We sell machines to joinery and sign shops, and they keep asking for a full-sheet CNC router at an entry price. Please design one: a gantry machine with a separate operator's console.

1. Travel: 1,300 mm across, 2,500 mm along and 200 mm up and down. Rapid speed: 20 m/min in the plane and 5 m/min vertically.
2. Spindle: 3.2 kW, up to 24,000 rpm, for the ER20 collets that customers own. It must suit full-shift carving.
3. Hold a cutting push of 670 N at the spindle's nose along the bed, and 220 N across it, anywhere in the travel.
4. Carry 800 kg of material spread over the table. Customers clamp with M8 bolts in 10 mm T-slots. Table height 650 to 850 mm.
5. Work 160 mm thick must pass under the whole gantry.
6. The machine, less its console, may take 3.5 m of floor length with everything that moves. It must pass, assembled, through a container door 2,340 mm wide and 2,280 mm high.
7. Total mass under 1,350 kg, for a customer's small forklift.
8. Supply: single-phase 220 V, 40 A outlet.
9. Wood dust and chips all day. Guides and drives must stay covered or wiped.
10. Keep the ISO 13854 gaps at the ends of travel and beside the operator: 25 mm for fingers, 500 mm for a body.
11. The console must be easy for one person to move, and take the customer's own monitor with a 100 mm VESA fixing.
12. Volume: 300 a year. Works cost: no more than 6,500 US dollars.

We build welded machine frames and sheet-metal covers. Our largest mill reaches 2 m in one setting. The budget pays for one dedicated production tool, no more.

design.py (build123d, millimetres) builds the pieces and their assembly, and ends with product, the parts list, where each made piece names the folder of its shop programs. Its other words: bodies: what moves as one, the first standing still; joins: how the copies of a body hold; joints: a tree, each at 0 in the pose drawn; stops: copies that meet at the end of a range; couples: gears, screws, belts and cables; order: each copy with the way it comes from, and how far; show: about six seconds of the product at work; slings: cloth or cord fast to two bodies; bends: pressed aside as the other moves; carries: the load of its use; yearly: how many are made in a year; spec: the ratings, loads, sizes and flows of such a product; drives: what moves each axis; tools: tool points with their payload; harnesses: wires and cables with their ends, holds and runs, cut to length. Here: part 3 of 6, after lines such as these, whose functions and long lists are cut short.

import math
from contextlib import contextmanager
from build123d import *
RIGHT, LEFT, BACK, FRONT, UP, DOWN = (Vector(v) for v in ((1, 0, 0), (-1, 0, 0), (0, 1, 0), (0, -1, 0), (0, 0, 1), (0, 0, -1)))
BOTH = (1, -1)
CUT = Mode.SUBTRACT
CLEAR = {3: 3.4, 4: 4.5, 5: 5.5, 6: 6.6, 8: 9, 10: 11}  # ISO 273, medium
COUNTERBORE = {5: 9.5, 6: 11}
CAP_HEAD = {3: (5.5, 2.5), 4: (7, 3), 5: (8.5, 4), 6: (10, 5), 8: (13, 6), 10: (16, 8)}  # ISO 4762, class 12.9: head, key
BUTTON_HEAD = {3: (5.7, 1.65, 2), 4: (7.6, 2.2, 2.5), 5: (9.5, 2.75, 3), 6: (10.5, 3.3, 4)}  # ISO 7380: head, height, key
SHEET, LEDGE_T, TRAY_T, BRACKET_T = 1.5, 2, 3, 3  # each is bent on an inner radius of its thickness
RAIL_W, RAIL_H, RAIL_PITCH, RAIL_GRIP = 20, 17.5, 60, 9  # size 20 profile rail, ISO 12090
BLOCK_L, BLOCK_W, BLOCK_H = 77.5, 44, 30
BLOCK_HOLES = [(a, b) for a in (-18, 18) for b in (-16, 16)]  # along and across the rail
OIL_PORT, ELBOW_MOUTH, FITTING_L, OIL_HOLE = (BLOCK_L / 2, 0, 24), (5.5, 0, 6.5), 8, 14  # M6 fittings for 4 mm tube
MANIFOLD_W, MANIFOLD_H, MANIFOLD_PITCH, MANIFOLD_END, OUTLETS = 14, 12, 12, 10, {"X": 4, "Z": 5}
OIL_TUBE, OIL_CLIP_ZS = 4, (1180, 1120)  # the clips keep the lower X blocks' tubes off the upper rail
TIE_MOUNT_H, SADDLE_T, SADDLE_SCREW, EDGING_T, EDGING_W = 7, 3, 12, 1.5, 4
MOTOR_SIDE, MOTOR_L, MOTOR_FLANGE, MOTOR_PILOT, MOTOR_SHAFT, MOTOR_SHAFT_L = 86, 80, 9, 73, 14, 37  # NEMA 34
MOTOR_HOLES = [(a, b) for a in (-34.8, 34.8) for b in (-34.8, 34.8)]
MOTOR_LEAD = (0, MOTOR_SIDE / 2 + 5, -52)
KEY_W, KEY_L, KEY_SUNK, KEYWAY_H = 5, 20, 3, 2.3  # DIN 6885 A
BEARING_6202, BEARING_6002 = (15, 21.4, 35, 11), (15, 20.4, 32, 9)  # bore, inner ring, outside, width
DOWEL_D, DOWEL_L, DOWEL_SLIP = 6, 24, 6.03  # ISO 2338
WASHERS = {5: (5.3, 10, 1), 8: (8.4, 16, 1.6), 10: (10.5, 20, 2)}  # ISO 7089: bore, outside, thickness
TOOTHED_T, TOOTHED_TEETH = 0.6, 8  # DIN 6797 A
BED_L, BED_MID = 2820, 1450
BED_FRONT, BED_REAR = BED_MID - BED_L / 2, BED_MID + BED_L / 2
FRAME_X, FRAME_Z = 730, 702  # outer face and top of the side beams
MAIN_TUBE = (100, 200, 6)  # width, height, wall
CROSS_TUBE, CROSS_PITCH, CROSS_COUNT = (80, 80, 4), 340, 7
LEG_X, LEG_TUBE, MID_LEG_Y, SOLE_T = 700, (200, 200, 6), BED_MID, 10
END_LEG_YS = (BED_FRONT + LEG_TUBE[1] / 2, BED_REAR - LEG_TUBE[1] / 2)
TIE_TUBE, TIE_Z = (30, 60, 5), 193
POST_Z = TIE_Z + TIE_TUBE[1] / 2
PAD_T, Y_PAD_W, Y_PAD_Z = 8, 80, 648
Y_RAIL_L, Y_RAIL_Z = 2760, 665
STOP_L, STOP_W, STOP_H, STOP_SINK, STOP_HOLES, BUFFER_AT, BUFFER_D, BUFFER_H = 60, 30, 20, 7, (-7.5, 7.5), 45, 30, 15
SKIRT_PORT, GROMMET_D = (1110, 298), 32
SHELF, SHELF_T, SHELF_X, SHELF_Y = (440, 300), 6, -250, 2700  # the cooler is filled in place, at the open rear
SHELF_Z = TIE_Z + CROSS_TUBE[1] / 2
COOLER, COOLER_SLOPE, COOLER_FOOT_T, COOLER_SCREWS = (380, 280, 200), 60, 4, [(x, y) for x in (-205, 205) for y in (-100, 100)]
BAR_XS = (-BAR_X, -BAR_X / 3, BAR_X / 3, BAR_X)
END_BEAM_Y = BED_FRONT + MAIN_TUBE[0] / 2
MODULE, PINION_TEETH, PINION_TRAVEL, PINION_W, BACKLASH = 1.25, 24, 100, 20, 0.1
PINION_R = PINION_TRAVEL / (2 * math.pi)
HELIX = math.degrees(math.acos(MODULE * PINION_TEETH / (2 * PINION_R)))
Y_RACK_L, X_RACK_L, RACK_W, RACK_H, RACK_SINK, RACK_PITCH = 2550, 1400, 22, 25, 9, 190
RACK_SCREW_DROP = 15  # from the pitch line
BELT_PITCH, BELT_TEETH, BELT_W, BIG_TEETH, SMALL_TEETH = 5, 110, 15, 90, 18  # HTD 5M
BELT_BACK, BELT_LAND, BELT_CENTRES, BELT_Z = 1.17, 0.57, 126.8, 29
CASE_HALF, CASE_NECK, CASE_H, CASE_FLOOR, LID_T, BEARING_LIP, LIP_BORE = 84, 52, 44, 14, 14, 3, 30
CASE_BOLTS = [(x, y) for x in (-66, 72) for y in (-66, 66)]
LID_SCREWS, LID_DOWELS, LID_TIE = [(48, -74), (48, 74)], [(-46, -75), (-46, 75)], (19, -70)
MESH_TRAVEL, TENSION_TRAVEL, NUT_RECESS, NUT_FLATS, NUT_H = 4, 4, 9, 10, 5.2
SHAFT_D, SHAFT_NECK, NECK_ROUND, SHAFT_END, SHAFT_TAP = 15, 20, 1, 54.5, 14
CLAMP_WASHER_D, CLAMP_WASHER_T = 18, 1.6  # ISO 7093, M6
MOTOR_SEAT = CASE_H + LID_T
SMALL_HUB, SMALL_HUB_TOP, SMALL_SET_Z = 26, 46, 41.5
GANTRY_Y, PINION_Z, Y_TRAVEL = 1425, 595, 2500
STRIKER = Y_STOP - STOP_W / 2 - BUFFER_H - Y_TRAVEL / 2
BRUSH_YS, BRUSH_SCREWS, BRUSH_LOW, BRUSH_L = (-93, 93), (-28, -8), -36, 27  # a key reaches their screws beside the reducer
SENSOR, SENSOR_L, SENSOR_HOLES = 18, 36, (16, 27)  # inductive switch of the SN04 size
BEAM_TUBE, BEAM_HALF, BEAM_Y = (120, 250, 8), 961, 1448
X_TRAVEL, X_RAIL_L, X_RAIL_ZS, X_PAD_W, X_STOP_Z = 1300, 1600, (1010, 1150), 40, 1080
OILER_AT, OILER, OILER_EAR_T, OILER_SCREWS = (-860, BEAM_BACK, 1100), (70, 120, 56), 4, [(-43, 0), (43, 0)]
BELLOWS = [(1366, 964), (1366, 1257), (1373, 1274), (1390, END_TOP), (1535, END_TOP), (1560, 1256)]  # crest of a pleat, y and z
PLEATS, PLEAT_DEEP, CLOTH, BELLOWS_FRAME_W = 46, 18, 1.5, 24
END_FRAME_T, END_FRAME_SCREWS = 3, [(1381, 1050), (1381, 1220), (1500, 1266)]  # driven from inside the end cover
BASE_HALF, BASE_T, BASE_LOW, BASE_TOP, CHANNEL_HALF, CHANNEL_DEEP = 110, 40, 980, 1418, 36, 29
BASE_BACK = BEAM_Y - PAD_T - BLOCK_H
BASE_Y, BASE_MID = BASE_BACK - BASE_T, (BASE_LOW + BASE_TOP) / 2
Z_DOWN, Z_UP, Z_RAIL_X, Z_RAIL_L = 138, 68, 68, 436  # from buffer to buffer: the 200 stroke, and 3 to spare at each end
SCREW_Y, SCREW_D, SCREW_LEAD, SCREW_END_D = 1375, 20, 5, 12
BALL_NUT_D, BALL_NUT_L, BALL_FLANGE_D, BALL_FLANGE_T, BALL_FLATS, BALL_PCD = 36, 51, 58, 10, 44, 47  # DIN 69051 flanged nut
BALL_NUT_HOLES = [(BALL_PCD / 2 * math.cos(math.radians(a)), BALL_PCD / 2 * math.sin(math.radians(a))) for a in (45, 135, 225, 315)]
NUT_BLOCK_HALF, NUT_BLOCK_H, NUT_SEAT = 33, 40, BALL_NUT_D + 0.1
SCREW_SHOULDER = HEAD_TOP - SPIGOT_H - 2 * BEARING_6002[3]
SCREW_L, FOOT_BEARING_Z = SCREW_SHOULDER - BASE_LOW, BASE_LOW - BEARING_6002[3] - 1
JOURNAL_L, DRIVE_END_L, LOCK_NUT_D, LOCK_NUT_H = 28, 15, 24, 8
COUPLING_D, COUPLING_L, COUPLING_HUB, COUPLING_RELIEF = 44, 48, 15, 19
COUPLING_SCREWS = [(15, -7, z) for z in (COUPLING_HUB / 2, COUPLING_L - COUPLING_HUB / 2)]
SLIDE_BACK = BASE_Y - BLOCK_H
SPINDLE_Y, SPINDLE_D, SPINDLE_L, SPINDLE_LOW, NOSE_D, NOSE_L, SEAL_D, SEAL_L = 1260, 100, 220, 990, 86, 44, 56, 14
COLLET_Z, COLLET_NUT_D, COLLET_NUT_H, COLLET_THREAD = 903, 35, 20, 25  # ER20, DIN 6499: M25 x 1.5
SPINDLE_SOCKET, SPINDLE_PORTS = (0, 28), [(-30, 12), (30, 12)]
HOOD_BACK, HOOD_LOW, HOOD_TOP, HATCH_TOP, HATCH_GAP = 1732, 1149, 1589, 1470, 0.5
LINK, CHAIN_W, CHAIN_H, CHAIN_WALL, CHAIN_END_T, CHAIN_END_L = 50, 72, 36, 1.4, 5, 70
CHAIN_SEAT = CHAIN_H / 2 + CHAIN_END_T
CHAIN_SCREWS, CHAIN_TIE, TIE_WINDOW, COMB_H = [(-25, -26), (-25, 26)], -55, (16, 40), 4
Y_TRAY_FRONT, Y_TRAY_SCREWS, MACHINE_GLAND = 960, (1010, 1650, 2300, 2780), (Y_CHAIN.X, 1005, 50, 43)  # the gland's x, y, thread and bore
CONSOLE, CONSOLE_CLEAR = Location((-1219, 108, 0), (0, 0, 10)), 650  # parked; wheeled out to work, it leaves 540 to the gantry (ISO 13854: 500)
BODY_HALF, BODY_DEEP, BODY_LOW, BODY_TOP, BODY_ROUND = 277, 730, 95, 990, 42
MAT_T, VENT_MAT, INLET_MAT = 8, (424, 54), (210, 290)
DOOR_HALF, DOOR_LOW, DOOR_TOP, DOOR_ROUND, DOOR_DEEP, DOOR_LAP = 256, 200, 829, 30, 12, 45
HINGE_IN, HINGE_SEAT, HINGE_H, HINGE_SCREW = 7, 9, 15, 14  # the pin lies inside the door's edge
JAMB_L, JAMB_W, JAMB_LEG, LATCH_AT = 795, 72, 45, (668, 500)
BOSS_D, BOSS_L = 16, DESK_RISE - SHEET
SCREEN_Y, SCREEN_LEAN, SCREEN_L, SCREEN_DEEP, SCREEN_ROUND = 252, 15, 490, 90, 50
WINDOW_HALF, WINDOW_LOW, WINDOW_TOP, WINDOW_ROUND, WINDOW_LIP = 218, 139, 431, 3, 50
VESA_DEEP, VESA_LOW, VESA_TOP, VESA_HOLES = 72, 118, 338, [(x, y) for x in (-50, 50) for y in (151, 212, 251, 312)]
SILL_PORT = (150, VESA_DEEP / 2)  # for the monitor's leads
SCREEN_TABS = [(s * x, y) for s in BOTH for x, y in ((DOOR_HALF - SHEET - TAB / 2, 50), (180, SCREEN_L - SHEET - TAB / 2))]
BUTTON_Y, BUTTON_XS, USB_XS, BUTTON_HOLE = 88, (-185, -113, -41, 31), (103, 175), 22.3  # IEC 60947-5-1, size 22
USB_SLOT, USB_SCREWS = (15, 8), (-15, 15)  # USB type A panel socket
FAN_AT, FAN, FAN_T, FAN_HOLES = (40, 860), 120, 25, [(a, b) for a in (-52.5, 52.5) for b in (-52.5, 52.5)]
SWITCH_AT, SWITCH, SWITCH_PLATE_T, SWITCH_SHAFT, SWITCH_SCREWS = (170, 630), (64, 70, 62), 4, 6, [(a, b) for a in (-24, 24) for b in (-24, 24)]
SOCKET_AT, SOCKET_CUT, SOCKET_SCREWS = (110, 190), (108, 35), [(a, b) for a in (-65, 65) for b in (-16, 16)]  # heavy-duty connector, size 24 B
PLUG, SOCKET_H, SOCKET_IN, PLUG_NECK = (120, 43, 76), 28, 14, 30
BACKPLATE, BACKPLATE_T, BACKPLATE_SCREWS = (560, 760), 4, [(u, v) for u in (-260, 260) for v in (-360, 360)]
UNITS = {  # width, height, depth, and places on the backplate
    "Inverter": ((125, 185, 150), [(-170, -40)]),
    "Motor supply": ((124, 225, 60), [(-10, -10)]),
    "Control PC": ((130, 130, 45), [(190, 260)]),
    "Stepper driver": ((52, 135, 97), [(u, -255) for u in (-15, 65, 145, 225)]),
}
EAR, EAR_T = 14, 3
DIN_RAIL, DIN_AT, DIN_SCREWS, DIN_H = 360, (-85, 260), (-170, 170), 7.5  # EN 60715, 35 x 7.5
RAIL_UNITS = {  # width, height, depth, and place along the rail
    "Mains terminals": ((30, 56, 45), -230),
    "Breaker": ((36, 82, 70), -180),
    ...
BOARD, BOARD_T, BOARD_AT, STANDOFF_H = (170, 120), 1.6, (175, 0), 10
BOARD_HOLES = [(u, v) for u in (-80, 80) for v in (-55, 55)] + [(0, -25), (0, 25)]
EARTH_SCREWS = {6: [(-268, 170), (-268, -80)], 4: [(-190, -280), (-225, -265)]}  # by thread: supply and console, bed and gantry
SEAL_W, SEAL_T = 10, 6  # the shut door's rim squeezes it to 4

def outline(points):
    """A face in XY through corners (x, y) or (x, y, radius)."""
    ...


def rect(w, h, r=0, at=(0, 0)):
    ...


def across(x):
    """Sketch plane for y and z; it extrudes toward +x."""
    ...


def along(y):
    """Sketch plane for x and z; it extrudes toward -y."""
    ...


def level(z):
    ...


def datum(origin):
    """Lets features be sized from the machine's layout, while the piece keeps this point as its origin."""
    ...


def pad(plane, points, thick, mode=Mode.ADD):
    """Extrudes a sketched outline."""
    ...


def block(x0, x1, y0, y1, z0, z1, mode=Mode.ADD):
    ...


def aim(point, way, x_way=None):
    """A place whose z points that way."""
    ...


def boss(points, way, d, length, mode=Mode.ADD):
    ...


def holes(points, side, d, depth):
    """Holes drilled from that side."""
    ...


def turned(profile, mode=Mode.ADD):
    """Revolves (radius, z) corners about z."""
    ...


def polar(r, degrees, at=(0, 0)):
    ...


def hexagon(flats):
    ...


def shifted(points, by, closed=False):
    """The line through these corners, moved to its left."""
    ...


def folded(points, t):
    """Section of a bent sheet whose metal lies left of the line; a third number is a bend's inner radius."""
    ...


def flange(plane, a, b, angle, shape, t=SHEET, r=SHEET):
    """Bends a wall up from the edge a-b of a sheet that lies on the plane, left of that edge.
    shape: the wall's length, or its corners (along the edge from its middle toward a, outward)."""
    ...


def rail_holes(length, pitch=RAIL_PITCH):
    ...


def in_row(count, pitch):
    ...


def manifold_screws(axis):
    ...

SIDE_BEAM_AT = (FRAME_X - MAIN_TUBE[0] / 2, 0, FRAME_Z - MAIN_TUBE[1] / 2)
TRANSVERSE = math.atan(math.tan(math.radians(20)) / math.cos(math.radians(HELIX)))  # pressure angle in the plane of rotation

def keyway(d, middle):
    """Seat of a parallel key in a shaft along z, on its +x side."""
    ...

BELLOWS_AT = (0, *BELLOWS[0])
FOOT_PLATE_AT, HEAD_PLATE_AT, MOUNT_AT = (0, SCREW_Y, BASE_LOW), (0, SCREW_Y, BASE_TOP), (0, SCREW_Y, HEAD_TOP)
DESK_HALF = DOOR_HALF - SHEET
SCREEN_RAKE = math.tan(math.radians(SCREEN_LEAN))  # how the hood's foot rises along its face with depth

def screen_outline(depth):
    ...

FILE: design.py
def make_monitor_face():
    with BuildPart() as face:
        pad(level(0), screen_outline(SHEET), -SHEET)
        with BuildSketch():
            with Locations((0, (WINDOW_LOW + WINDOW_TOP) / 2)):
                RectangleRounded(2 * WINDOW_HALF, WINDOW_TOP - WINDOW_LOW, WINDOW_ROUND)
            with Locations(*[(x, BUTTON_Y) for x in USB_XS]):
                RectangleRounded(*USB_SLOT, 1)
        extrude(amount=-SHEET, mode=CUT)
        holes([(x, BUTTON_Y, 0) for x in BUTTON_XS], UP, BUTTON_HOLE, SHEET)
        holes([(x + d, BUTTON_Y, 0) for x in USB_XS for d in USB_SCREWS], UP, CLEAR[3], SHEET)
    return face.part


def make_monitor_rim():
    deep, half = SCREEN_DEEP - 2 * SHEET, DOOR_HALF - SCREEN_ROUND
    long, short = (SCREEN_L - SCREEN_ROUND - d * SCREEN_RAKE for d in (SHEET, SCREEN_DEEP - SHEET))
    crown = Plane((0, SCREEN_L, -SCREEN_DEEP / 2), x_dir=RIGHT, z_dir=FRONT)
    with BuildPart() as rim:
        pad(crown, rect(2 * half, deep), SHEET)
        for s in BOTH:
            flange(crown, (s * half, -s * deep / 2), (s * half, s * deep / 2), 90, [(-s * deep / 2, 0), (s * deep / 2, 0), (s * deep / 2, short), (-s * deep / 2, long)], r=SCREEN_ROUND - SHEET)
    return rim.part


def make_monitor_back():
    with BuildPart() as back:
        pad(level(0), screen_outline(SCREEN_DEEP + 2), SHEET)
        holes([(x, y, SHEET) for x, y in SCREEN_TABS], UP, CLEAR[4], SHEET)
    return back.part


def make_window_lip():
    side = [(-WINDOW_HALF, VESA_LOW + 1), (-WINDOW_HALF, WINDOW_TOP, WINDOW_ROUND)]
    with BuildPart() as lip:
        pad(level(0), folded(side + [(-p[0], *p[1:]) for p in side[::-1]], SHEET), -WINDOW_LIP)
    return lip.part


def make_monitor_mount():
    """Its sill and ledge shut the open recess off from the buttons and the cabinet."""
    high, ledge = VESA_TOP - VESA_LOW, SCREEN_DEEP - VESA_DEEP - SHEET - HATCH_GAP
    with BuildPart() as mount:
        pad(across(-DESK_HALF), folded([(high, -ledge), (high, 0), (0, 0), (0, VESA_DEEP - SHEET)], SHEET), 2 * DESK_HALF)
        with BuildSketch():  # two heights for a monitor's four M4 screws, 100 apart as in VESA MIS-D
            with Locations(*[(x, y - VESA_LOW) for x, y in VESA_HOLES]):
                SlotOverall(9, 5)
        extrude(amount=-SHEET, mode=CUT)
        holes([(SILL_PORT[0], 0, SILL_PORT[1])], BACK, GROMMET_D, SHEET)
    return mount.part


def unit_screws(name):
    (w, h, d), places = UNITS[name]
    return [(u, v + s * (h + EAR) / 2) for u, v in places for s in BOTH]


def make_backplate():
    m4 = [p for name in UNITS for p in unit_screws(name)] + [(DIN_AT[0] + u, DIN_AT[1]) for u in DIN_SCREWS] + EARTH_SCREWS[4]
    with BuildPart() as plate:
        with BuildSketch():
            RectangleRounded(*BACKPLATE, 5)
        extrude(amount=-BACKPLATE_T)
        holes(BACKPLATE_SCREWS, UP, CLEAR[6], BACKPLATE_T)
        holes(m4, UP, 4, BACKPLATE_T)
        holes(EARTH_SCREWS[6], UP, 6, BACKPLATE_T)
        holes([(BOARD_AT[0] + u, BOARD_AT[1] + v) for u, v in BOARD_HOLES], UP, 3, BACKPLATE_T)
    return plate.part


def make_din_rail():
    hat = [(-17.5, DIN_H - 1), (-13.5, DIN_H - 1), (-13.5, 0), (13.5, 0), (13.5, DIN_H - 1), (17.5, DIN_H - 1)]
    with BuildPart() as rail:
        pad(across(-DIN_RAIL / 2), hat + shifted(hat, 1)[::-1], DIN_RAIL)
        holes([(x, 0, 1) for x in DIN_SCREWS], UP, CLEAR[4], 1)
    return rail.part


def make_breakout_board():
    with BuildPart() as board:
        with BuildSketch():
            Rectangle(*BOARD)
            with Locations(*BOARD_HOLES):
                Circle(1.6, mode=CUT)
        extrude(amount=BOARD_T)
    return board.part


# ---------------------------------------------------------------- Bought parts

def screw(standard, m, length):
    r, tip = m / 2, min(0.12 * m, 0.6)
    shank = [(0, -length), (r - tip, -length), (r, tip - length), (r, 0)]
    with BuildPart() as part:
        if standard == "ISO4762":
            (d, key), h = CAP_HEAD[m], m
            turned(shank + [(d / 2, 0), (d / 2, 0.9 * h), (0.45 * d, h), (0, h)])
        elif standard == "ISO7380":
            d, h, key = BUTTON_HEAD[m]
            turned(shank + [(d / 2, 0), (d / 2, 0.15 * h), (0.45 * d, 0.4 * h), (0.34 * d, 0.75 * h), (0.23 * d, h), (0, h)])
        else:
            h, key = 0, m / 2
            turned(shank + [(0, 0)])
        pad(level(h), hexagon(key), -0.55 * (h or m), CUT)
    return part.part


def earth_screw(m):
    with BuildPart() as part:
        Cylinder(m, TOOTHED_T, align=(Align.CENTER, Align.CENTER, Align.MIN))
        with PolarLocations(m, TOOTHED_TEETH):
            Box(m / 2, m / 4, 2 * TOOTHED_T, mode=CUT)
        turned([(0, -2 * m), (m / 2 - 0.5, -2 * m), (m / 2, 0.5 - 2 * m), (m / 2, TOOTHED_T), (0.9 * m, TOOTHED_T), (0.9 * m, 0.7 * m, m / 3), (0, 0.7 * m)])
        pad(level(0.7 * m), hexagon(0.6 * m), -m / 3, CUT)
    return part.part


def ring(bore, outside, width):
    with BuildPart() as part:
        with BuildSketch():
            Circle(outside / 2)
            Circle(bore / 2, mode=CUT)
        extrude(amount=width)
    return part.part


def nut(thread, flats, height):
    with BuildPart() as part:
        pad(level(0), hexagon(flats), height)
        holes([(0, 0, height)], UP, thread, height)
    return part.part


def inner_ring(size):
    return ring(size[0], size[1], size[3])


def outer_ring(size):
    return ring(size[1] + 0.1, size[2], size[3])


def make_dowel():
    with BuildPart() as pin:
        Cylinder(DOWEL_D / 2, DOWEL_L, align=(Align.CENTER, Align.CENTER, Align.MIN))
        chamfer(pin.edges().filter_by(GeomType.CIRCLE), 0.5)
    return pin.part


def make_parallel_key():
    with BuildPart() as key:
        pad(across(0), rect(KEY_W, KEY_L, KEY_W / 2), KEY_W)
    return key.part


def rail_section(play):
    w, waist, h = RAIL_W / 2 + play, 7.3 + play, RAIL_H
    half = [(w, -play), (w, h * 0.45), (waist, h * 0.58), (waist, h * 0.68), (w, h * 0.8), (w, h * 0.95 + play), (w - h * 0.05, h + play)]
    return half + [(-y, z) for y, z in half[::-1]]


def profile_rail(length):
    with BuildPart() as rail:
        pad(across(-length / 2), rail_section(0), length)
        points = [(x, 0, RAIL_H) for x in rail_holes(length)]
        holes(points, UP, 6, RAIL_H)
        holes(points, UP, COUNTERBORE[5], RAIL_H - RAIL_GRIP)
    return rail.part


def make_guide_block():
    with BuildPart() as carriage:
        block(-25.25, 25.25, -BLOCK_W / 2, BLOCK_W / 2, 4.6, BLOCK_H)
        block(-BLOCK_L / 2, BLOCK_L / 2, 0.7 - BLOCK_W / 2, BLOCK_W / 2 - 0.7, 4.6, BLOCK_H - 1.3)  # ball returns and wipers
        pad(across(-BLOCK_L / 2), rail_section(0.15), BLOCK_L, CUT)
        holes([(x, y, BLOCK_H) for x, y in BLOCK_HOLES], UP, 5, 6)
        holes([OIL_PORT], RIGHT, 6, 7)
    return carriage.part


def make_oil_elbow():
    x, y, z = ELBOW_MOUTH
    with BuildPart() as elbow:
        block(-4.5, x, -4.5, 4.5, 0, z + 4.5)
        boss([(0, 0, 0)], DOWN, 6, 5)
        holes([(0, 0, -5)], DOWN, 2, z + 7)
        holes([ELBOW_MOUTH], RIGHT, 2.5, x + 2)
    return elbow.part


def make_oil_fitting():
    with BuildPart() as fitting:
        pad(level(0), hexagon(8), FITTING_L)
        boss([(0, 0, 0)], DOWN, 6, 6)
        holes([(0, 0, FITTING_L)], UP, 2.5, FITTING_L + 6)
    return fitting.part


def manifold_inlet(axis):
    return OUTLETS[axis] * MANIFOLD_PITCH / 2 + MANIFOLD_END, 0, MANIFOLD_H / 2


def manifold_outlets(axis):
    return [(x, -MANIFOLD_W / 2, MANIFOLD_H / 2) for x in in_row(OUTLETS[axis], MANIFOLD_PITCH)]


def oil_manifold(axis):
    with BuildPart() as bar:
        pad(level(0), rect(2 * manifold_inlet(axis)[0], MANIFOLD_W), MANIFOLD_H)
        holes(manifold_outlets(axis), FRONT, 2.5, MANIFOLD_W / 2)
        holes([(x, 0, 0) for x in manifold_screws(axis)], DOWN, CLEAR[4], MANIFOLD_H)
    return bar.part


def make_oil_clip():
    with BuildPart() as clip:
        pad(level(0), rect(2 * MANIFOLD_PITCH, MANIFOLD_PITCH, 2), MANIFOLD_H / 2 + 2)
        holes([(x, MANIFOLD_PITCH / 2, MANIFOLD_H / 2) for x in in_row(2, MANIFOLD_PITCH)], BACK, OIL_TUBE, MANIFOLD_PITCH)
        with Locations(*[(x, 0, MANIFOLD_H) for x in in_row(2, MANIFOLD_PITCH)]):
            Box(OIL_TUBE - 1, MANIFOLD_PITCH, MANIFOLD_H, mode=CUT)
    return clip.part


OILER_OUTLETS = [(x, -OILER[1] / 2 - 10, OILER[2] / 2) for x in in_row(6, 11)]


def make_oiler():
    """y is up, z away from the beam."""
    w, h, d = OILER
    with BuildPart() as oiler:
        pad(along(h / 2), rect(w, d, 6, (0, d / 2)), h)
        pad(along(h / 2 - 3), rect(w - 6, d - 8, 3, (0, d / 2)), h - 25, CUT)
        pad(level(0), rect(w + 32, 24, 4), OILER_EAR_T)
        boss(OILER_OUTLETS, BACK, 8, 10)
        pad(across(-8), folded([(-h / 2 + 10, d - 1), (-h / 2 + 10, d + 14), (h / 2, d + 24)], 3), 16)  # lever
        holes(OILER_SCREWS, DOWN, CLEAR[6], OILER_EAR_T)
    return oiler.part


def rack(length):
    """Along x, pitch line on z = 0, teeth up; the screws go in from +y, and the ends follow the teeth."""
    pitch, flank, skew = PINION_TRAVEL / PINION_TEETH, math.tan(TRANSVERSE), math.tan(math.radians(HELIX))
    count, root, back = round(length / pitch / 2), -1.25 * MODULE, MODULE - RACK_H
    gap = [(s * (pitch / 4 + z * flank), z) for s, z in ((-1, MODULE), (-1, root), (1, root), (1, MODULE))]
    teeth = [(k * pitch + x, z) for k in range(-count, count + 1) for x, z in gap][1:-1]
    section = Pos(-skew * RACK_W / 2, 0, 0) * (along(RACK_W / 2) * outline(teeth + [(teeth[-1][0], back), (teeth[0][0], back)]))
    r, sink = CLEAR[6] / 2, COUNTERBORE[6] / 2
    bore = Solid.revolve(Plane.XZ * outline([(0, 0), (sink, 0), (sink, RACK_SINK), (r, RACK_SINK), (r, RACK_W), (0, RACK_W)]), 360, Axis.Z)
    with BuildPart() as bar:
        add(Solid.extrude(section, (skew * RACK_W, -RACK_W, 0)), clean=False)
        with Locations(*[aim((x, RACK_W / 2, -RACK_SCREW_DROP), FRONT) for x in rail_holes(length, RACK_PITCH)]):
            add(bore, clean=False, mode=CUT)
    return bar.part


def buffer(d, height):
    with BuildPart() as part:
        Cylinder(d / 2, height, align=(Align.CENTER, Align.CENTER, Align.MIN))
        fillet(part.edges().sort_by(Axis.Z)[-1], d / 10)
    return part.part


def make_rack_brush():
    """y is up from the pinion's axis, z toward the bed. The bristles reach into the teeth; they are drawn pressed back to the tips."""
    with BuildPart() as brush:
        block(-8, 8, BRUSH_LOW, 0, 0, BRUSH_L)
        block(-5, 5, 0, PINION_R - MODULE - 0.1, 0, BRUSH_L)
        holes([(0, y, 0) for y in BRUSH_SCREWS], DOWN, 5, 15)
    return brush.part


def make_stepper_stator():
    with BuildPart() as case:
        Box(MOTOR_SIDE, MOTOR_SIDE, MOTOR_L, align=(Align.CENTER, Align.CENTER, Align.MAX))
        chamfer(case.edges().filter_by(Axis.Z), 6)
        with BuildSketch(level(-MOTOR_FLANGE)):  # room for the screw heads
            with PolarLocations(math.hypot(*MOTOR_HOLES[0]) + 10, 4, 45):
                SlotCenterToCenter(20, 14)
        extrude(amount=-MOTOR_L, mode=CUT)
        boss([(0, 0, 0)], UP, MOTOR_PILOT, 2)
        boss([MOTOR_LEAD], FRONT, 12, 6)
        holes(MOTOR_HOLES, UP, 6.5, MOTOR_FLANGE)
        holes([(0, 0, 2)], UP, MOTOR_SHAFT + 0.1, MOTOR_L - 4)
        holes([(0, 0, -15)], UP, 52, 46)
    return case.part


def make_stepper_rotor():
    r = MOTOR_SHAFT / 2
    with BuildPart() as rotor:
        turned([(0, -73), (r, -73), (r, -60.9), (25.7, -60.9), (25.7, -15.1), (r, -15.1), (r, MOTOR_SHAFT_L - 0.8), (r - 0.8, MOTOR_SHAFT_L), (0, MOTOR_SHAFT_L)])
        keyway(MOTOR_SHAFT, MOTOR_KEY)
    return rotor.part


MOTOR_KEY = MOTOR_SHAFT_L - KEY_L / 2 - 3


def pitch_radius(teeth):
    return teeth * BELT_PITCH / (2 * math.pi)


def pulley_teeth(teeth):
    r = pitch_radius(teeth) - BELT_LAND
    groove = [(r, -1.75), (r - 2.2, -0.9), (r - 2.2, 0.9), (r, 1.75)]
    pad(level(-BELT_W / 2 - 1), [polar(q, k * 360 / teeth + math.degrees(u / q)) for k in range(teeth) for q, u in groove], BELT_W + 2)


def keyed_bore(d, reach):
    holes([(0, 0, reach)], UP, d, 2 * reach)
    block(0, d / 2 + KEYWAY_H, -KEY_W / 2, KEY_W / 2, -reach, reach, CUT)


def make_large_pulley():
    face, hub, r = BELT_W / 2 + 1, (CASE_H - CASE_FLOOR) / 2, pitch_radius(BIG_TEETH)
    with BuildPart() as pulley:
        pulley_teeth(BIG_TEETH)
        boss([(0, 0, -face)], DOWN, round(2 * r + 5), 1.5)
        for s in BOTH:
            turned([(18, s * 3), (r - 9, s * 3), (r - 9, s * hub), (18, s * hub)], CUT)
        boss([(0, 0, -hub)], UP, 21, 2 * hub)  # the hub spaces the bearings' inner rings
        keyed_bore(SHAFT_D, hub)
    return pulley.part


def make_small_pulley():
    face, top = BELT_W / 2 + 1, SMALL_HUB_TOP - BELT_Z
    with BuildPart() as pulley:
        pulley_teeth(SMALL_TEETH)
        boss([(0, 0, face)], UP, 34, 1)
        boss([(0, 0, face)], UP, SMALL_HUB, top - face)
        keyed_bore(MOTOR_SHAFT, top)
        holes([(0, SMALL_HUB / 2, SMALL_SET_Z - BELT_Z)], BACK, 5, SMALL_HUB / 2)
    return pulley.part

def make_timing_belt():
    r1, r2 = pitch_radius(BIG_TEETH), pitch_radius(SMALL_TEETH)
    leave = math.acos((r1 - r2) / BELT_CENTRES)
    wrap, run = r1 * (math.pi - leave), BELT_CENTRES * math.sin(leave)

    def spot(s, h):
        """s along the pitch line from the large pulley's far side, h outside it."""
        if s < 0:
            x, y = spot(-s, h)
            return x, -y
        if s < wrap:
            return polar(r1 + h, 180 - math.degrees(s / r1))
        if s < wrap + run:
            return polar(s - wrap, math.degrees(leave) - 90, polar(r1 + h, math.degrees(leave)))
        return polar(r2 + h, math.degrees(leave - (s - wrap - run) / r2), (BELT_CENTRES, 0))

    tooth = [(-1.6, -BELT_LAND), (-0.85, -BELT_LAND - 2), (0.85, -BELT_LAND - 2), (1.6, -BELT_LAND)]
    with BuildPart() as belt:
        with BuildSketch():
            with BuildLine():
                a, b, c, d = (spot(s, BELT_BACK) for s in (-wrap - run, -wrap, wrap, wrap + run))
                Line(a, b)
                ThreePointArc(b, spot(0, BELT_BACK), c)
                Line(c, d)
                ThreePointArc(d, (BELT_CENTRES + r2 + BELT_BACK, 0), a)
            make_face()
        extrude(amount=BELT_W / 2, both=True)
        pad(level(-BELT_W / 2), [spot(k * BELT_PITCH + u, h) for k in range(1 - BELT_TEETH // 2, BELT_TEETH // 2 + 1) for u, h in tooth], BELT_W, CUT)
    return belt.part


def make_ball_screw():
    """z = 0 at the shoulder under the thrust bearings."""
    r, j, e, low = SCREW_D / 2, BEARING_6002[0] / 2, SCREW_END_D / 2, FOOT_BEARING_Z - SCREW_SHOULDER
    top = JOURNAL_L + DRIVE_END_L
    with BuildPart() as part:
        turned([(0, low), (j - 0.5, low), (j, low + 0.5), (j, -SCREW_L), (r, -SCREW_L),
                (r, 0), (j, 0), (j, JOURNAL_L), (e, JOURNAL_L), (e, top - 0.5), (e - 0.5, top), (0, top)])
    return part.part


def make_ball_nut():
    with BuildPart() as part:
        with BuildSketch():
            Circle(BALL_FLANGE_D / 2)
            Rectangle(BALL_FLANGE_D, BALL_FLATS, mode=Mode.INTERSECT)
        extrude(amount=-BALL_FLANGE_T)
        boss([(0, 0, 0)], UP, BALL_NUT_D, BALL_NUT_L - BALL_FLANGE_T)
        holes([(0, 0, -BALL_FLANGE_T)], DOWN, SCREW_D, BALL_NUT_L)
        holes([(0, -BALL_NUT_D / 2, NUT_BLOCK_H / 2)], FRONT, 3, BALL_NUT_D / 2)  # oil hole
        holes(BALL_NUT_HOLES + [(s * BALL_PCD / 2, 0) for s in BOTH], UP, CLEAR[6], BALL_FLANGE_T)
    return part.part


def make_coupling():
    """Two slit clamp hubs; the shafts stand free of the two disc packs and the spacer between them."""
    r, hub, far = COUPLING_D / 2, COUPLING_HUB, COUPLING_L - COUPLING_HUB
    with BuildPart() as part:
        turned([(SCREW_END_D / 2, 0), (r, 0), (r, COUPLING_L), (MOTOR_SHAFT / 2, COUPLING_L), (MOTOR_SHAFT / 2, far), (COUPLING_RELIEF / 2, far), (COUPLING_RELIEF / 2, hub), (SCREW_END_D / 2, hub)])
        for z in (hub, far - 3):
            turned(rect(r, 3, at=(r, z + 1.5)), CUT)
        for z in (0, far):
            block(0, r, -0.5, 0.5, z, z + hub, CUT)
        holes(COUPLING_SCREWS, FRONT, 4, 2 * r)
        holes(COUPLING_SCREWS, FRONT, CLEAR[4], -COUPLING_SCREWS[0][1])
        holes(COUPLING_SCREWS, BACK, 7.6, r)
    return part.part


def make_spindle_body():
    """z = 0 at the lower end of the water jacket."""
    r, low = SPINDLE_D / 2, -NOSE_L - SEAL_L
    with BuildPart() as body:
        turned([(15.1, low), (SEAL_D / 2 - 4, low), (SEAL_D / 2, -NOSE_L), (NOSE_D / 2 - 3, -NOSE_L), (NOSE_D / 2, 3 - NOSE_L), (NOSE_D / 2, 0), (r - 1, 0), (r, 1),
                (r, SPINDLE_L - 2), (r - 2, SPINDLE_L), (0, SPINDLE_L), (0, 186), (10.1, 186), (10.1, 150.1), (23.5, 150.1), (23.5, 29.9), (15.1, 29.9)])
        boss([(*SPINDLE_SOCKET, SPINDLE_L)], UP, 20, 12)
        boss([(*p, SPINDLE_L) for p in SPINDLE_PORTS], UP, 12, 18)
    return body.part


COLLET_FACE = 7  # from the nut's underside to the shaft's end


def make_spindle_shaft():
    low = COLLET_Z + COLLET_FACE - SPINDLE_LOW
    with BuildPart() as shaft:
        turned([(0, low + 30), (6.6, low + 30), (6.6, low + 24), (10, low), (COLLET_THREAD / 2, low), (COLLET_THREAD / 2, low + 15), (15, low + 15),
                (15, 30), (23, 30), (23, 150), (10, 150), (10, 185), (0, 185)])
    return shaft.part


def make_collet():
    """ER20 for a 6 mm shank: 8 degree taper."""
    with BuildPart() as collet:
        turned([(3, 0), (7.5, 0), (10, 4), (10, COLLET_FACE), (6.6, COLLET_FACE + 24), (3, COLLET_FACE + 24)])
        with PolarLocations(0, 3, angular_range=180):
            block(-11, 11, -0.3, 0.3, 0, 25, CUT)
    return collet.part


def make_collet_nut():
    r = COLLET_NUT_D / 2
    with BuildPart() as part:
        turned([(7.5, 0), (r - 4, 0), (r, 3), (r, COLLET_NUT_H), (COLLET_THREAD / 2, COLLET_NUT_H), (COLLET_THREAD / 2, 4), (10, 4)])
        with PolarLocations(15, 6):
            block(0, 5, -10, 10, 0, 10, CUT)
    return part.part


def make_home_switch():
    """Lies on z = 0, senses toward -x, and its socket faces +x."""
    with BuildPart() as switch:
        block(0, SENSOR_L, -SENSOR / 2, SENSOR / 2, 0, SENSOR)
        holes([(x, 0, SENSOR) for x in SENSOR_HOLES], UP, CLEAR[3], SENSOR)
    return switch.part


BELLOWS_L = BEAM_HALF - BASE_HALF - SHEET - END_FRAME_T


def make_bellows():
    crest, valley = (outline(shifted(BELLOWS, -d) + shifted(BELLOWS, -d - CLOTH)[::-1]).outer_wire() for d in (0, PLEAT_DEEP))
    with BuildPart() as bellows, datum(BELLOWS_AT):
        add(Solid.make_loft([across(k * BELLOWS_L / (2 * PLEATS)) * (valley if k % 2 else crest) for k in range(2 * PLEATS + 1)], ruled=True))
    return bellows.part


def energy_chain(out, bend, back):
    """From the origin: so many links along x, round the half turn toward z, and back."""
    r = LINK / (2 * math.sin(math.pi / (2 * bend)))
    pins = [(k * LINK, 0) for k in range(out)] + [polar(r, k * 180 / bend - 90, (out * LINK, r)) for k in range(bend + 1)] + [((out - k - 1) * LINK, 2 * r) for k in range(back)]
    line = [(-15, 0)] + pins[1:-1] + [(pins[-1][0] - 15, 2 * r)]
    links = [aim(((a[0] + b[0]) / 2, 0, (a[1] + b[1]) / 2), FRONT, (b[0] - a[0], 0, b[1] - a[1])) for a, b in zip(pins, pins[1:])]
    with BuildPart() as chain:
        for wall, mode in ((0, Mode.ADD), (CHAIN_WALL, CUT)):
            pad(along(CHAIN_W / 2 - 1 - wall), shifted(line, CHAIN_H / 2 - wall) + shifted(line, wall - CHAIN_H / 2)[::-1], CHAIN_W - 2 - 2 * wall, mode)
        with Locations(*links):  # windows between the cross bars
            Box(22, CHAIN_H + 2, CHAIN_W - 30, mode=CUT)
        for s in BOTH:  # pivots
            boss([(x, s * (CHAIN_W / 2 - 1), z) for x, z in pins], BACK * s, 13, 1)
    return chain.part


def make_chain_end():
    half = CHAIN_W / 2
    with BuildPart() as end:
        block(-CHAIN_END_L, 12, -half - 3, half + 3, -CHAIN_SEAT, -CHAIN_H / 2)
        for y in (half + 3, -half):
            pad(along(y), [(-30, -CHAIN_SEAT), (12, -CHAIN_SEAT), (12, 14, 12), (-30, 14)], 3)
        holes([(x, y, -CHAIN_SEAT) for x, y in CHAIN_SCREWS], DOWN, 5, CHAIN_END_T)
        block(CHAIN_TIE - 5, CHAIN_TIE + 5, -10, 10, -CHAIN_SEAT, COMB_H - CHAIN_H / 2)
        with Locations(*[(CHAIN_TIE, s * 13, -CHAIN_SEAT) for s in BOTH]):  # slots for the cable tie
            Box(10, 6, 3 * CHAIN_END_T, mode=CUT)
    return end.part


def make_tie_mount():
    """The cable runs along x over its bridge."""
    with BuildPart() as mount:
        block(-12.5, 12.5, -12.5, 12.5, 0, 1.5)
        block(-6, 6, -3, 3, 0, TIE_MOUNT_H)
        block(-4, 4, -3, 3, 1.5, TIE_MOUNT_H - 2, CUT)
    return mount.part


def make_tie_saddle():
    with BuildPart() as saddle:
        pad(level(0), rect(SADDLE_SCREW + 20, 16, 3, (4 - SADDLE_SCREW / 2, 0)), SADDLE_T)
        block(-6, 6, -6, 6, 0, TIE_MOUNT_H)
        block(-4, 4, -6, 6, SADDLE_T, TIE_MOUNT_H - 2, CUT)
        holes([(-SADDLE_SCREW, 0, 0)], DOWN, CLEAR[5], SADDLE_T)
    return saddle.part


def make_grommet():
    r = GROMMET_D / 2
    with BuildPart() as grommet:
        turned([(r - 3.5, -3), (r - 1, -3), (r + 1, 0), (r, 0), (r, SHEET), (r + 3, SHEET), (r + 3, SHEET + 3), (r - 3.5, SHEET + 3)])
    return grommet.part


def make_blind_grommet():
    with BuildPart() as grommet:
        add(make_grommet())
        boss([(0, 0, SHEET)], UP, GROMMET_D - 2, 1)
    return grommet.part


def edging(w, h, r, start=None):
    """A channel on the edge of an opening in sheet: all round, or from this x on."""
    with BuildPart() as strip:
        pad(level(0), rect(w, h, r), SHEET)
        for z in (-EDGING_T, SHEET):
            pad(level(z), rect(w + 2 * EDGING_W, h + 2 * EDGING_W, r + EDGING_W), EDGING_T)
        pad(level(-EDGING_T), rect(w - 2 * EDGING_T, h - 2 * EDGING_T, r - EDGING_T), SHEET + 2 * EDGING_T, CUT)
        if start:
            split(bisect_by=across(start))
    return strip.part


def filter_mat(size):
    with BuildPart() as mat:
        Box(*size, MAT_T, align=(Align.CENTER, Align.CENTER, Align.MIN))
    return mat.part


COOLER_PORTS = [(-COOLER[0] / 2 - 18, y, 60) for y in (-125, -105, -85, -65)]  # supply, flow, return, flow switch


def make_water_cooler():
    """The filler leans toward the open rear, under the end beam."""
    w, d, h = COOLER[0] / 2, COOLER[1] / 2, COOLER[2]
    side = [(-d, 0), (d, 0), (d, h - COOLER_SLOPE), (d - COOLER_SLOPE, h), (-d, h)]
    with BuildPart() as cooler:
        pad(across(-w), side, 2 * w)
        pad(across(-40), shifted(side, COOLER_FOOT_T, True), w + 36, CUT)  # the radiator's air way, beside tank and pump
        with Locations(*[(w / 2 - 20, 0, z) for z in range(25, 130, 15)]):
            Box(w, 2 * d, 8, mode=CUT)
        pad(level(0), rect(SHELF[0], 2 * d - 50, 8), COOLER_FOOT_T)
        boss([(-w / 2 - 20, d - COOLER_SLOPE / 2, h - COOLER_SLOPE / 2)], BACK + UP, 60, 20)
        boss(COOLER_PORTS, RIGHT, 14, 19)
        holes(COOLER_SCREWS, DOWN, CLEAR[6], COOLER_FOOT_T)
    return cooler.part


WHEEL_D, WHEEL_W, TRAIL = 65, 26, 20


def make_castor_fork():
    axle = WHEEL_D / 2 - BODY_LOW
    with BuildPart() as fork:
        boss([(0, 0, 0)], UP, 10, 15)
        pad(level(0), hexagon(19), -6)
        boss([(0, 0, -6)], DOWN, 52, 16)
        for x in (WHEEL_W / 2 + 0.5, -WHEEL_W / 2 - 3.5):
            pad(across(x), [(-20, -20), (TRAIL - 10, axle - 10, 8), (TRAIL + 12, axle - 10, 8), (20, -20)], 3)
        boss([(-WHEEL_W / 2 - 6, TRAIL, axle)], RIGHT, 8, WHEEL_W + 12)
        pad(across(-WHEEL_W / 2), folded([(15, -22), (42, -22), (62, -34)], 2), WHEEL_W)  # brake pedal
    return fork.part


def make_castor_wheel():
    with BuildPart() as wheel:
        Cylinder(WHEEL_D / 2, WHEEL_W)
        fillet(wheel.edges().filter_by(GeomType.CIRCLE), 5)
        Hole(4.1)
    return wheel.part


def make_hinge_arm():
    """On the body. x runs toward the door's free edge, y into the console."""
    with BuildPart() as arm:
        pad(level(-HINGE_H / 2), [(0, -2), (18, -2), (18, HINGE_SEAT), (10, HINGE_SEAT), (10, 2), (0, 2)], HINGE_H)
        holes([(HINGE_SCREW, HINGE_SEAT, 0)], BACK, 4, 8)
        Cylinder(4, HINGE_H)
        Cylinder(2, 3 * HINGE_H)
    return arm.part


def make_hinge_leaf():
    with BuildPart() as leaf:
        block(-3, 20, SHEET - HINGE_IN, -4.2, -1.5 * HINGE_H, 1.5 * HINGE_H)
        for s in BOTH:
            boss([(0, 0, s * (HINGE_H / 2 + 0.1))], UP * s, 9, HINGE_H - 0.1)
        Cylinder(2.05, 3 * HINGE_H, mode=CUT)
    return leaf.part


def make_door_seal():
    with BuildPart() as strip:
        Box(SEAL_T, SEAL_W, JAMB_L, align=(Align.MIN, Align.CENTER, Align.CENTER))
    return strip.part


def make_door_magnet():
    with BuildPart() as magnet:
        Cylinder(10, BOSS_L, align=(Align.CENTER, Align.CENTER, Align.MIN))
        holes([(0, 0, 0)], DOWN, 4, 8)
    return magnet.part


LATCH_DEEP = HINGE_IN + HINGE_SEAT + SHEET  # to the back of the jamb


def make_latch_housing():
    with BuildPart() as housing:
        pad(level(0), rect(28, 92, 6), 4)
        boss([(0, 0, 0)], DOWN, 22, 12)
        holes([(0, 0, 4)], UP, 12.1, 16)
    return housing.part


def make_latch_handle():
    with BuildPart() as handle:
        boss([(0, 0, 4)], DOWN, 12, LATCH_DEEP + 4)
        pad(level(4), rect(16, 62, 7, (0, -12)), 4)
        boss([(0, 0, 8)], UP, 12, 1.5)  # lock cylinder
        block(-0.8, 0.8, -3.5, 3.5, 2, 9.5, CUT)
        pad(level(-LATCH_DEEP), rect(8, 8), -2.5)
        holes([(0, 0, -LATCH_DEEP - 2.5)], DOWN, 6, 10.5)
    return handle.part


def make_latch_cam():
    with BuildPart() as cam:
        pad(level(-LATCH_DEEP), [(-8, -8, 7), (12, -8), (12, 8), (-8, 8, 7)], -BRACKET_T)
        pad(across(12), folded([(y, z - LATCH_DEEP) for y, z in ((12, -3), (4, 0), (-4, 0), (-12, -3))], BRACKET_T), 24)  # its ramps draw the door onto the seal
        pad(level(-LATCH_DEEP), rect(8.1, 8.1), -BRACKET_T, CUT)
    return cam.part


def make_standoff():
    with BuildPart() as post:
        pad(level(0), hexagon(5.5), STANDOFF_H)
        boss([(0, 0, 0)], DOWN, 3, 6)
        holes([(0, 0, STANDOFF_H)], UP, 3, 6)
    return post.part


BUTTON_DEEP = 45


def make_button_body():
    """Size 22, with its contacts in the barrel; z = 0 under the bezel."""
    with BuildPart() as body:
        turned([(0, -BUTTON_DEEP), (10.3, -BUTTON_DEEP), (10.3, -16), (11, -16), (11, 0), (14.5, 0), (14.5, 7), (13, 9), (11, 9), (11, 2), (0, 2)])
    return body.part


def make_button_cap():
    with BuildPart() as cap:
        turned([(0, 2), (10.9, 2), (10.9, 10, 1.5), (0, 10)])
    return cap.part


def make_lamp_lens():
    with BuildPart() as lens:
        turned([(0, 2), (10.9, 2), (10.9, 9), (14, 9), (13, 17, 4), (0, 17)])
    return lens.part


def make_mushroom():
    with BuildPart() as head:
        turned([(0, 2), (10.9, 2), (10.9, 16), (20, 18), (20, 28, 4), (0, 31)])
    return head.part


def make_legend_plate():
    with BuildPart() as plate:
        pad(level(0), [(-15, -33, 2), (15, -33, 2), (15, 15, 14), (-15, 15, 14)], 1)
        holes([(0, 0, 1)], UP, BUTTON_HOLE, 1)
    return plate.part


def make_legend_card():
    with BuildPart() as card:
        block(-12.5, 12.5, -30, -19, 1, 2)
    return card.part


USB_DEEP = 28


def make_usb_socket():
    with BuildPart() as socket:
        pad(level(0), rect(38, 12, 5), -8)
        block(-10, 10, -6, 6, -USB_DEEP, 0)
        block(-6.25, 6.25, -2.55, 2.55, -9, 0, CUT)
        holes([(x, 0, 0) for x in USB_SCREWS], UP, 3, 7)
    return socket.part


def gland(thread, bore):
    with BuildPart() as part:
        pad(level(0), hexagon(thread + 6), 5)
        turned([(0, -10), (thread / 2, -10), (thread / 2, 8), (thread / 2 + 2, 8), (thread / 2 + 2, 26, 5), (0, 26)])
        holes([(0, 0, 26)], UP, bore, 36)
    return part.part


def make_main_switch():
    """Behind the wall; its shrouded terminals lie at top and bottom."""
    with BuildPart() as body:
        pad(level(0), rect(*SWITCH[:2], 3), -SWITCH[2])
        pad(level(0), rect(SWITCH_SHAFT + 0.1, SWITCH_SHAFT + 0.1), -20, CUT)
        holes(SWITCH_SCREWS, UP, 4, 13)
    return body.part


def make_switch_knob():
    with BuildPart() as knob:
        pad(level(0), rect(SWITCH[0], SWITCH[0], 4), SWITCH_PLATE_T)
        boss([(0, 0, 0)], UP, 52, 14)
        pad(level(0), rect(54, 12, 4), 34)
        holes([(18, 6, 24)], BACK, 8, 12)  # for a padlock
        pad(level(0), rect(SWITCH_SHAFT, SWITCH_SHAFT), -18)
        holes(SWITCH_SCREWS, DOWN, CLEAR[4], SWITCH_PLATE_T)
    return knob.part


def make_machine_socket():
    w, h, d = PLUG
    with BuildPart() as socket:
        pad(level(0), rect(w + 20, h, 4), 8)
        pad(level(0), rect(w, h, 6), SOCKET_H)
        pad(level(0), rect(SOCKET_CUT[0] - 2, SOCKET_CUT[1] - 2, 2), -SOCKET_IN)
        pad(level(SOCKET_H), rect(*SOCKET_CUT, 2), -12, CUT)
        with Locations(*[(x, y, SOCKET_H) for x in in_row(2, w / 2) for y in in_row(2, h + 2)]):  # locking levers
            Box(16, 2, SOCKET_H)
        holes([(x, h, SOCKET_H + 8) for x in in_row(2, w / 2)], BACK, 6, 2 * h)
        holes(SOCKET_SCREWS, DOWN, 4, 8)
    return socket.part


def make_machine_plug():
    w, h, d = PLUG
    with BuildPart() as hood:
        pad(level(0), rect(w, h, 6), d)
        chamfer(hood.edges().group_by(Axis.Z)[-1], 1)
        pad(level(0), rect(SOCKET_CUT[0] - 0.4, SOCKET_CUT[1] - 0.4, 2), -11)
        boss([(x, h / 2 + 0.6, 8) for x in in_row(2, w / 2)], FRONT, 5.8, h + 1.2)  # pegs for the levers
        boss([(0, 0, d)], UP, MACHINE_GLAND[2], PLUG_NECK)
    return hood.part


def make_fan():
    with BuildPart() as fan:
        pad(level(0), rect(FAN, FAN, 6), FAN_T)
        holes([(0, 0, 0)], DOWN, FAN - 4, FAN_T)
        boss([(0, 0, 2)], UP, 44, FAN_T - 2)
        with PolarLocations(0, 4, 45):
            block(0, FAN / 2, -2, 2, FAN_T - 3, FAN_T)
        with PolarLocations(38, 7), Locations(Location((0, 0, 11), (35, 0, 0))):
            Box(36, 22, 1.5)
        holes(FAN_HOLES, DOWN, 4, FAN_T)
    return fan.part


def unit(name):
    """A cased unit with an ear at top and bottom, and cooling ribs along one side."""
    w, h, d = UNITS[name][0]
    with BuildPart() as case:
        block(-w / 2, w / 2, -h / 2, h / 2, 0, d)
        with Locations(*[(w / 2, 0, z) for z in range(12, d - 8, 10)]):
            Box(12, h, 5, mode=CUT)
        pad(level(0), rect(w - 14, h + 2 * EAR, 3), EAR_T)
        holes([(0, s * (h + EAR) / 2, EAR_T) for s in BOTH], UP, CLEAR[4], EAR_T)
        if name == "Inverter":  # keypad
            block(-35, 35, 0, 75, d, d + 6)
    return case.part


def rail_unit(name):
    """Clips over the DIN rail's flanges; its terminals lie in the shoulders at top and bottom."""
    w, h, d = RAIL_UNITS[name][0]
    with BuildPart() as case:
        half = [(17.5, DIN_H), (17.5, DIN_H - 1), (16.9, DIN_H - 1), (17.5, 3), (h / 2, 3), (h / 2, 0.75 * d), (h / 4, 0.75 * d), (h / 4, d)]
        pad(across(-w / 2), half + [(-y, z) for y, z in half[::-1]], w)
    return case.part


# ---------------------------------------------------------------- Order of assembly

PLACES, SCREW_SIZES, JOINS, STEPS = {}, {}, [], [[]]
BODIES, JOINTS, COUPLES, MOTORS, SWITCHES, OIL_POINTS, Y_STOPS, BENDS = {"bed": []}, [], [], {}, {}, {}, {}, []
SCREW_KINDS = {"Cap": "ISO4762", "Button": "ISO7380", "Set": "ISO4026"}


def place(piece, body, where):
    """Adds a copy, and gives its name."""
    PLACES.setdefault(piece, []).append(where if isinstance(where, Location) else Pos(where))
    name = f"{piece}-{len(PLACES[piece])}"
    BODIES.setdefault(body, []).append(name)
    return name


def put(names, way=None, travel=0):
    """way: the side that it comes from, or its moves from its place outward."""
    step = {"put": list(names)}
    if STEPS[-1]:
        step.update({"path": [list(move) for move in way]} if isinstance(way, list) else {"from": list(way), "travel": travel})
    STEPS[-1].append(step)
    return names


def fit(piece, body, places, way=UP, travel=100):
    return put([place(piece, body, p) for p in places], way, travel)


def join(kind, these, those):
    JOINS.extend([a, b, kind] for a in these for b in those)


def join_pairs(kind, these, those):
    JOINS.extend([a, b, kind] for a, b in zip(these, those))


def toward(frame, way):
    if isinstance(way, list):
        return [toward(frame, move) for move in way]
    return (frame * Pos(way)).position - frame.position


def screws(kind, m, length, body, points, side, frame=Location(), travel=25, then=()):
    """Screws whose heads lie on these points and face that side; then: their further way out."""
    piece = f"{kind} screw M{m}x{length}"
    SCREW_SIZES[piece] = (SCREW_KINDS[kind], m, length)
    way = [toward(frame, move) for move in (side * (length + travel), *then)] if then else toward(frame, side)
    return fit(piece, body, [frame * aim(p, side) for p in points], way, length + travel)


@contextmanager
def group(name, way=UP, travel=100):
    """What is built aside, and then fitted as one."""
    STEPS.append([])
    yield
    steps = STEPS.pop()
    first = not STEPS[-1]
    STEPS[-1].append({"group": name, "steps": steps})
    put([f"@{name}"], way, 0 if first else travel)


def joint(name, kind, on, moves, at, axis, **more):
    JOINTS.append({"name": name, "type": kind, "on": on, "moves": moves, "at": list(at), "axis": list(axis), **more})


def guide(axis, length, fixed, moving, frame, blocks, oil_from):
    """A rail on the frame's x, with its two blocks. Their oil elbows face each other, on Y they face away."""
    way = toward(frame, UP)
    fit(f"{axis} rail", fixed, [frame], way, 40)
    screws("Cap", 5, 16, fixed, [(x, 0, RAIL_GRIP) for x in rail_holes(length)], UP, frame)
    for x, turn in zip(sorted(blocks), (180, 0) if axis == "Y" else (0, 180)):
        at = frame * Location((x, 0, 0), (0, 0, turn))
        fit(f"{axis} guide block", moving, [at], toward(frame, RIGHT), length / 2 - x + BLOCK_L)
        port = aim((at * Pos(OIL_PORT)).position, toward(at, RIGHT), oil_from)
        elbow = fit("Oil elbow", moving, [port], toward(port, UP), 15)
        OIL_POINTS.setdefault(axis, []).append(end(elbow[0], "fitting", ELBOW_MOUTH, RIGHT, port, BACK))


def rack_run(axis, length, body, frame):
    bar = fit(f"{axis} rack", body, [frame], toward(frame, BACK), 40)
    screws("Cap", 6, 20, body, [(x, RACK_W / 2 - RACK_SINK, -RACK_SCREW_DROP) for x in rail_holes(length, RACK_PITCH)], BACK, frame)
    return bar[0]


def end_stop(body, frame):
    stop = fit("Stop block", body, [frame], toward(frame, UP), 80)
    heads = screws("Cap", 6, 60, body, [(x, 0, STOP_L - STOP_SINK) for x in STOP_HOLES], UP, frame)
    cushion = fit("Buffer", body, [frame * aim((STOP_W / 2, 0, BUFFER_AT), RIGHT)], toward(frame, RIGHT), 20)
    join("glue", cushion, stop)
    return stop + heads + cushion


def bearing(number, fixed, turning, where, way):
    return put([place(f"Bearing {number} outer ring", fixed, where), place(f"Bearing {number} inner ring", turning, where)], way, 70)


def stepper(name, fixed, turning, where, rotor_at=None):
    MOTORS[name] = (put([place("Stepper stator", fixed, where), place("Stepper rotor", turning, rotor_at or where)], toward(where, DOWN), 80), where)


def reducer(name, body, axis, frame, lead, meshes, sense):
    """z along the pinion's shaft, x toward the motor; lead: the way that the motor's cable leaves."""
    pinion, rotor, out = f"{name} pinion", f"{name} rotor", toward(frame, UP)
    motor = frame * aim((BELT_CENTRES, 0, MOTOR_SEAT), DOWN, RIGHT)
    with group(f"{name} reducer", [(UP if axis == "X" else DOWN) * 3, out * 180]):
        case = fit("Reducer case", body, [frame])
        join("press", fit("Dowel", body, [frame * Pos(x, y, CASE_H - DOWEL_L / 2) for x, y in LID_DOWELS], out, 30), case)
        first = bearing(6202, body, pinion, frame * Pos(0, 0, BEARING_LIP), out)
        shaft = fit("Pinion shaft", pinion, [frame], -out, 70)
        fit("Parallel key", pinion, [frame * Pos(SHAFT_D / 2 - KEY_SUNK, 0, BELT_Z)], [toward(frame, RIGHT) * 10, out * 50])
        large = fit("Large pulley", pinion, [frame * Pos(0, 0, BELT_Z)], out, 60)
        belt = fit("Timing belt", body, [frame * Pos(0, 0, BELT_Z)], out, 60)
        second = bearing(6202, body, pinion, frame * Pos(0, 0, CASE_H), out)
        fit("Clamp washer", pinion, [frame * Pos(0, 0, CASE_H + BEARING_6202[3])], out, 20)
        screws("Button", 6, 12, pinion, [(0, 0, CASE_H + BEARING_6202[3] + CLAMP_WASHER_T)], UP, frame)
        with group(f"{name} motor", out, 60):
            fit("Reducer lid", body, [frame * Pos(0, 0, CASE_H)])
            stepper(name, body, rotor, aim(motor.position, -out, lead.cross(-out)), motor)
            fit("Nut M6", body, [frame * Pos(BELT_CENTRES + x, y, CASE_H + NUT_RECESS - NUT_H) for x, y in MOTOR_HOLES], -out, 20)
            screws("Cap", 6, 20, body, [(BELT_CENTRES + x, y, MOTOR_SEAT + MOTOR_FLANGE) for x, y in MOTOR_HOLES], UP, frame, MOTOR_L)
            fit("Parallel key", rotor, [motor * Pos(MOTOR_SHAFT / 2 - KEY_SUNK, 0, MOTOR_KEY)], [toward(motor, RIGHT) * 10, out * -50])
            hub = motor * Pos(0, 0, MOTOR_SEAT - BELT_Z) * Rot(180, 0, 0)
            small = fit("Small pulley", rotor, [hub], -out, 50)
            screws("Set", 5, 6, rotor, [(0, SMALL_HUB / 2, SMALL_SET_Z - BELT_Z)], BACK, hub, 4)
        screws("Cap", 5, 25, body, [(x, y, MOTOR_SEAT) for x, y in LID_SCREWS], UP, frame)
    fit("Washer M8", body, [frame * Pos(x, y, MOTOR_SEAT) for x, y in CASE_BOLTS], out, 95)
    screws("Cap", 8, 70, body, [(x, y, MOTOR_SEAT + WASHERS[8][2]) for x, y in CASE_BOLTS], UP, frame)
    join("press", [first[1], second[1]], shaft)
    join("press", first[:1], case)
    joint(pinion, "hinge", body, pinion, frame.position, out)
    joint(rotor, "hinge", body, rotor, motor.position, out)
    COUPLES.append({"follows": pinion, "drive": axis, "ratio": sense * 360 / PINION_TRAVEL, "between": [shaft[0], meshes]})
    COUPLES.append({"follows": rotor, "drive": pinion, "ratio": BIG_TEETH / SMALL_TEETH, "between": small + large, "belt": belt[0]})


def home_switch(name, body, frame):
    SWITCHES[name] = (fit("Home switch", body, [frame], toward(frame, UP), 30)[0], frame)
    screws("Cap", 3, 25, body, [(x, 0, SENSOR) for x in SENSOR_HOLES], UP, frame, 5)


def chain_end(axis, body, frame, t):
    fit(f"{axis} chain end", body, [frame], toward(frame, UP), 20)
    screws("Button", 5, 8, body, [(x, y, -CHAIN_SEAT - t) for x, y in CHAIN_SCREWS], DOWN, frame, 10)


SIDES = {1: Location((0, BED_MID, 0)), -1: Location((0, BED_MID, 0), (0, 0, 180))}
Y_FRONT = BED_FRONT + STOP_W + BUFFER_H + STRIKER - GANTRY_Y
joint("console", "slide", "bed", "console", CONSOLE.position, LEFT, range=[0, CONSOLE_CLEAR], loose=True)  # it has no guide: before work it is wheeled out of the gantry's way, and braked there
joint("Y", "slide", "bed", "gantry", (0, GANTRY_Y, Y_RAIL_Z), BACK, range=[Y_FRONT, Y_FRONT + Y_TRAVEL], after={"console": CONSOLE_CLEAR})
joint("X", "slide", "gantry", "carriage", (0, BASE_BACK, X_STOP_Z), RIGHT, range=[-X_TRAVEL / 2, X_TRAVEL / 2])
joint("Z", "slide", "carriage", "slide", (0, SLIDE_BACK, BASE_MID), UP, range=[-Z_DOWN, Z_UP])
joint("spindle", "hinge", "slide", "spindle shaft", (0, SPINDLE_Y, SPINDLE_LOW), DOWN)
joint("Z screw", "hinge", "carriage", "Z screw", MOUNT_AT, UP)


def weld_bed():
    beams, ties, end_legs, middle_legs = {}, {}, {y: [] for y in END_LEG_YS}, []
    legs_at = [("Corner", LEG_TUBE, y, end_legs[y]) for y in END_LEG_YS] + [("Middle", MAIN_TUBE, MID_LEG_Y, middle_legs)]
    beams[1] = fit("Side beam", "bed", [SIDES[1] * Pos(SIDE_BEAM_AT)])
    members = fit("End beam", "bed", [(0, y, SIDE_BEAM_AT[2]) for y in (END_BEAM_Y, 2 * BED_MID - END_BEAM_Y)], LEFT)
    members += fit("Cross member", "bed", [(0, BED_MID + (i - CROSS_COUNT // 2) * CROSS_PITCH, FRAME_Z - CROSS_TUBE[1] / 2) for i in range(CROSS_COUNT)], LEFT)
    beams[-1] = fit("Side beam", "bed", [SIDES[-1] * Pos(SIDE_BEAM_AT)], LEFT)
    join("weld", members, beams[1] + beams[-1])
    for s in BOTH:
        legs = []
        for kind, section, y, pair in legs_at:
            x = s * (LEG_X - section[0] / 2)
            legs += fit(f"{kind} leg", "bed", [(x, y, SOLE_T)], RIGHT * s, 250)
            join("weld", fit(f"{kind} sole", "bed", [(x, y, 0)], RIGHT * s, 250), legs[-1:])
            join("weld", fit("Foot lug", "bed", [aim((s * LEG_X, y, 0), UP, RIGHT * s)], RIGHT * s), legs[-1:])
            pair.append(legs[-1])
        ties[s] = fit("Side tie", "bed", [SIDES[s] * Pos(LEG_X + TIE_TUBE[0] / 2, 0, TIE_Z)], RIGHT * s)
        post = fit("Skirt post", "bed", [aim((s * (LEG_X + TIE_TUBE[0] / 2), BED_FRONT + TIE_TUBE[1] / 2, POST_Z), UP, RIGHT * s)], RIGHT * s)
        join("weld", legs + post, beams[s] + ties[s])
    for y in END_LEG_YS:
        join("weld", fit("End tie", "bed", [(0, y, TIE_Z)], UP), end_legs[y])
    join("weld", fit("Middle tie", "bed", [(0, MID_LEG_Y, TIE_Z)], UP), middle_legs)
    join("weld", fit("Tank shelf", "bed", [(SHELF_X, SHELF_Y, SHELF_Z)], UP), ["End tie-2"])
    for s in BOTH:
        for piece in ("Y rail pad", "Mirrored Y rail pad"):
            join("weld", fit(piece, "bed", [SIDES[s] * Pos(FRAME_X, 0, Y_PAD_Z)], RIGHT * s), beams[s])
    front, rear, *crossing = members
    for piece, under in (("Bed bar", [front, *crossing[:CROSS_COUNT // 2 + 1]]), ("Rear bed bar", [rear, *crossing[CROSS_COUNT // 2:]])):
        join("weld", fit(piece, "bed", [(x, BED_MID, FRAME_Z) for x in BAR_XS]), under)
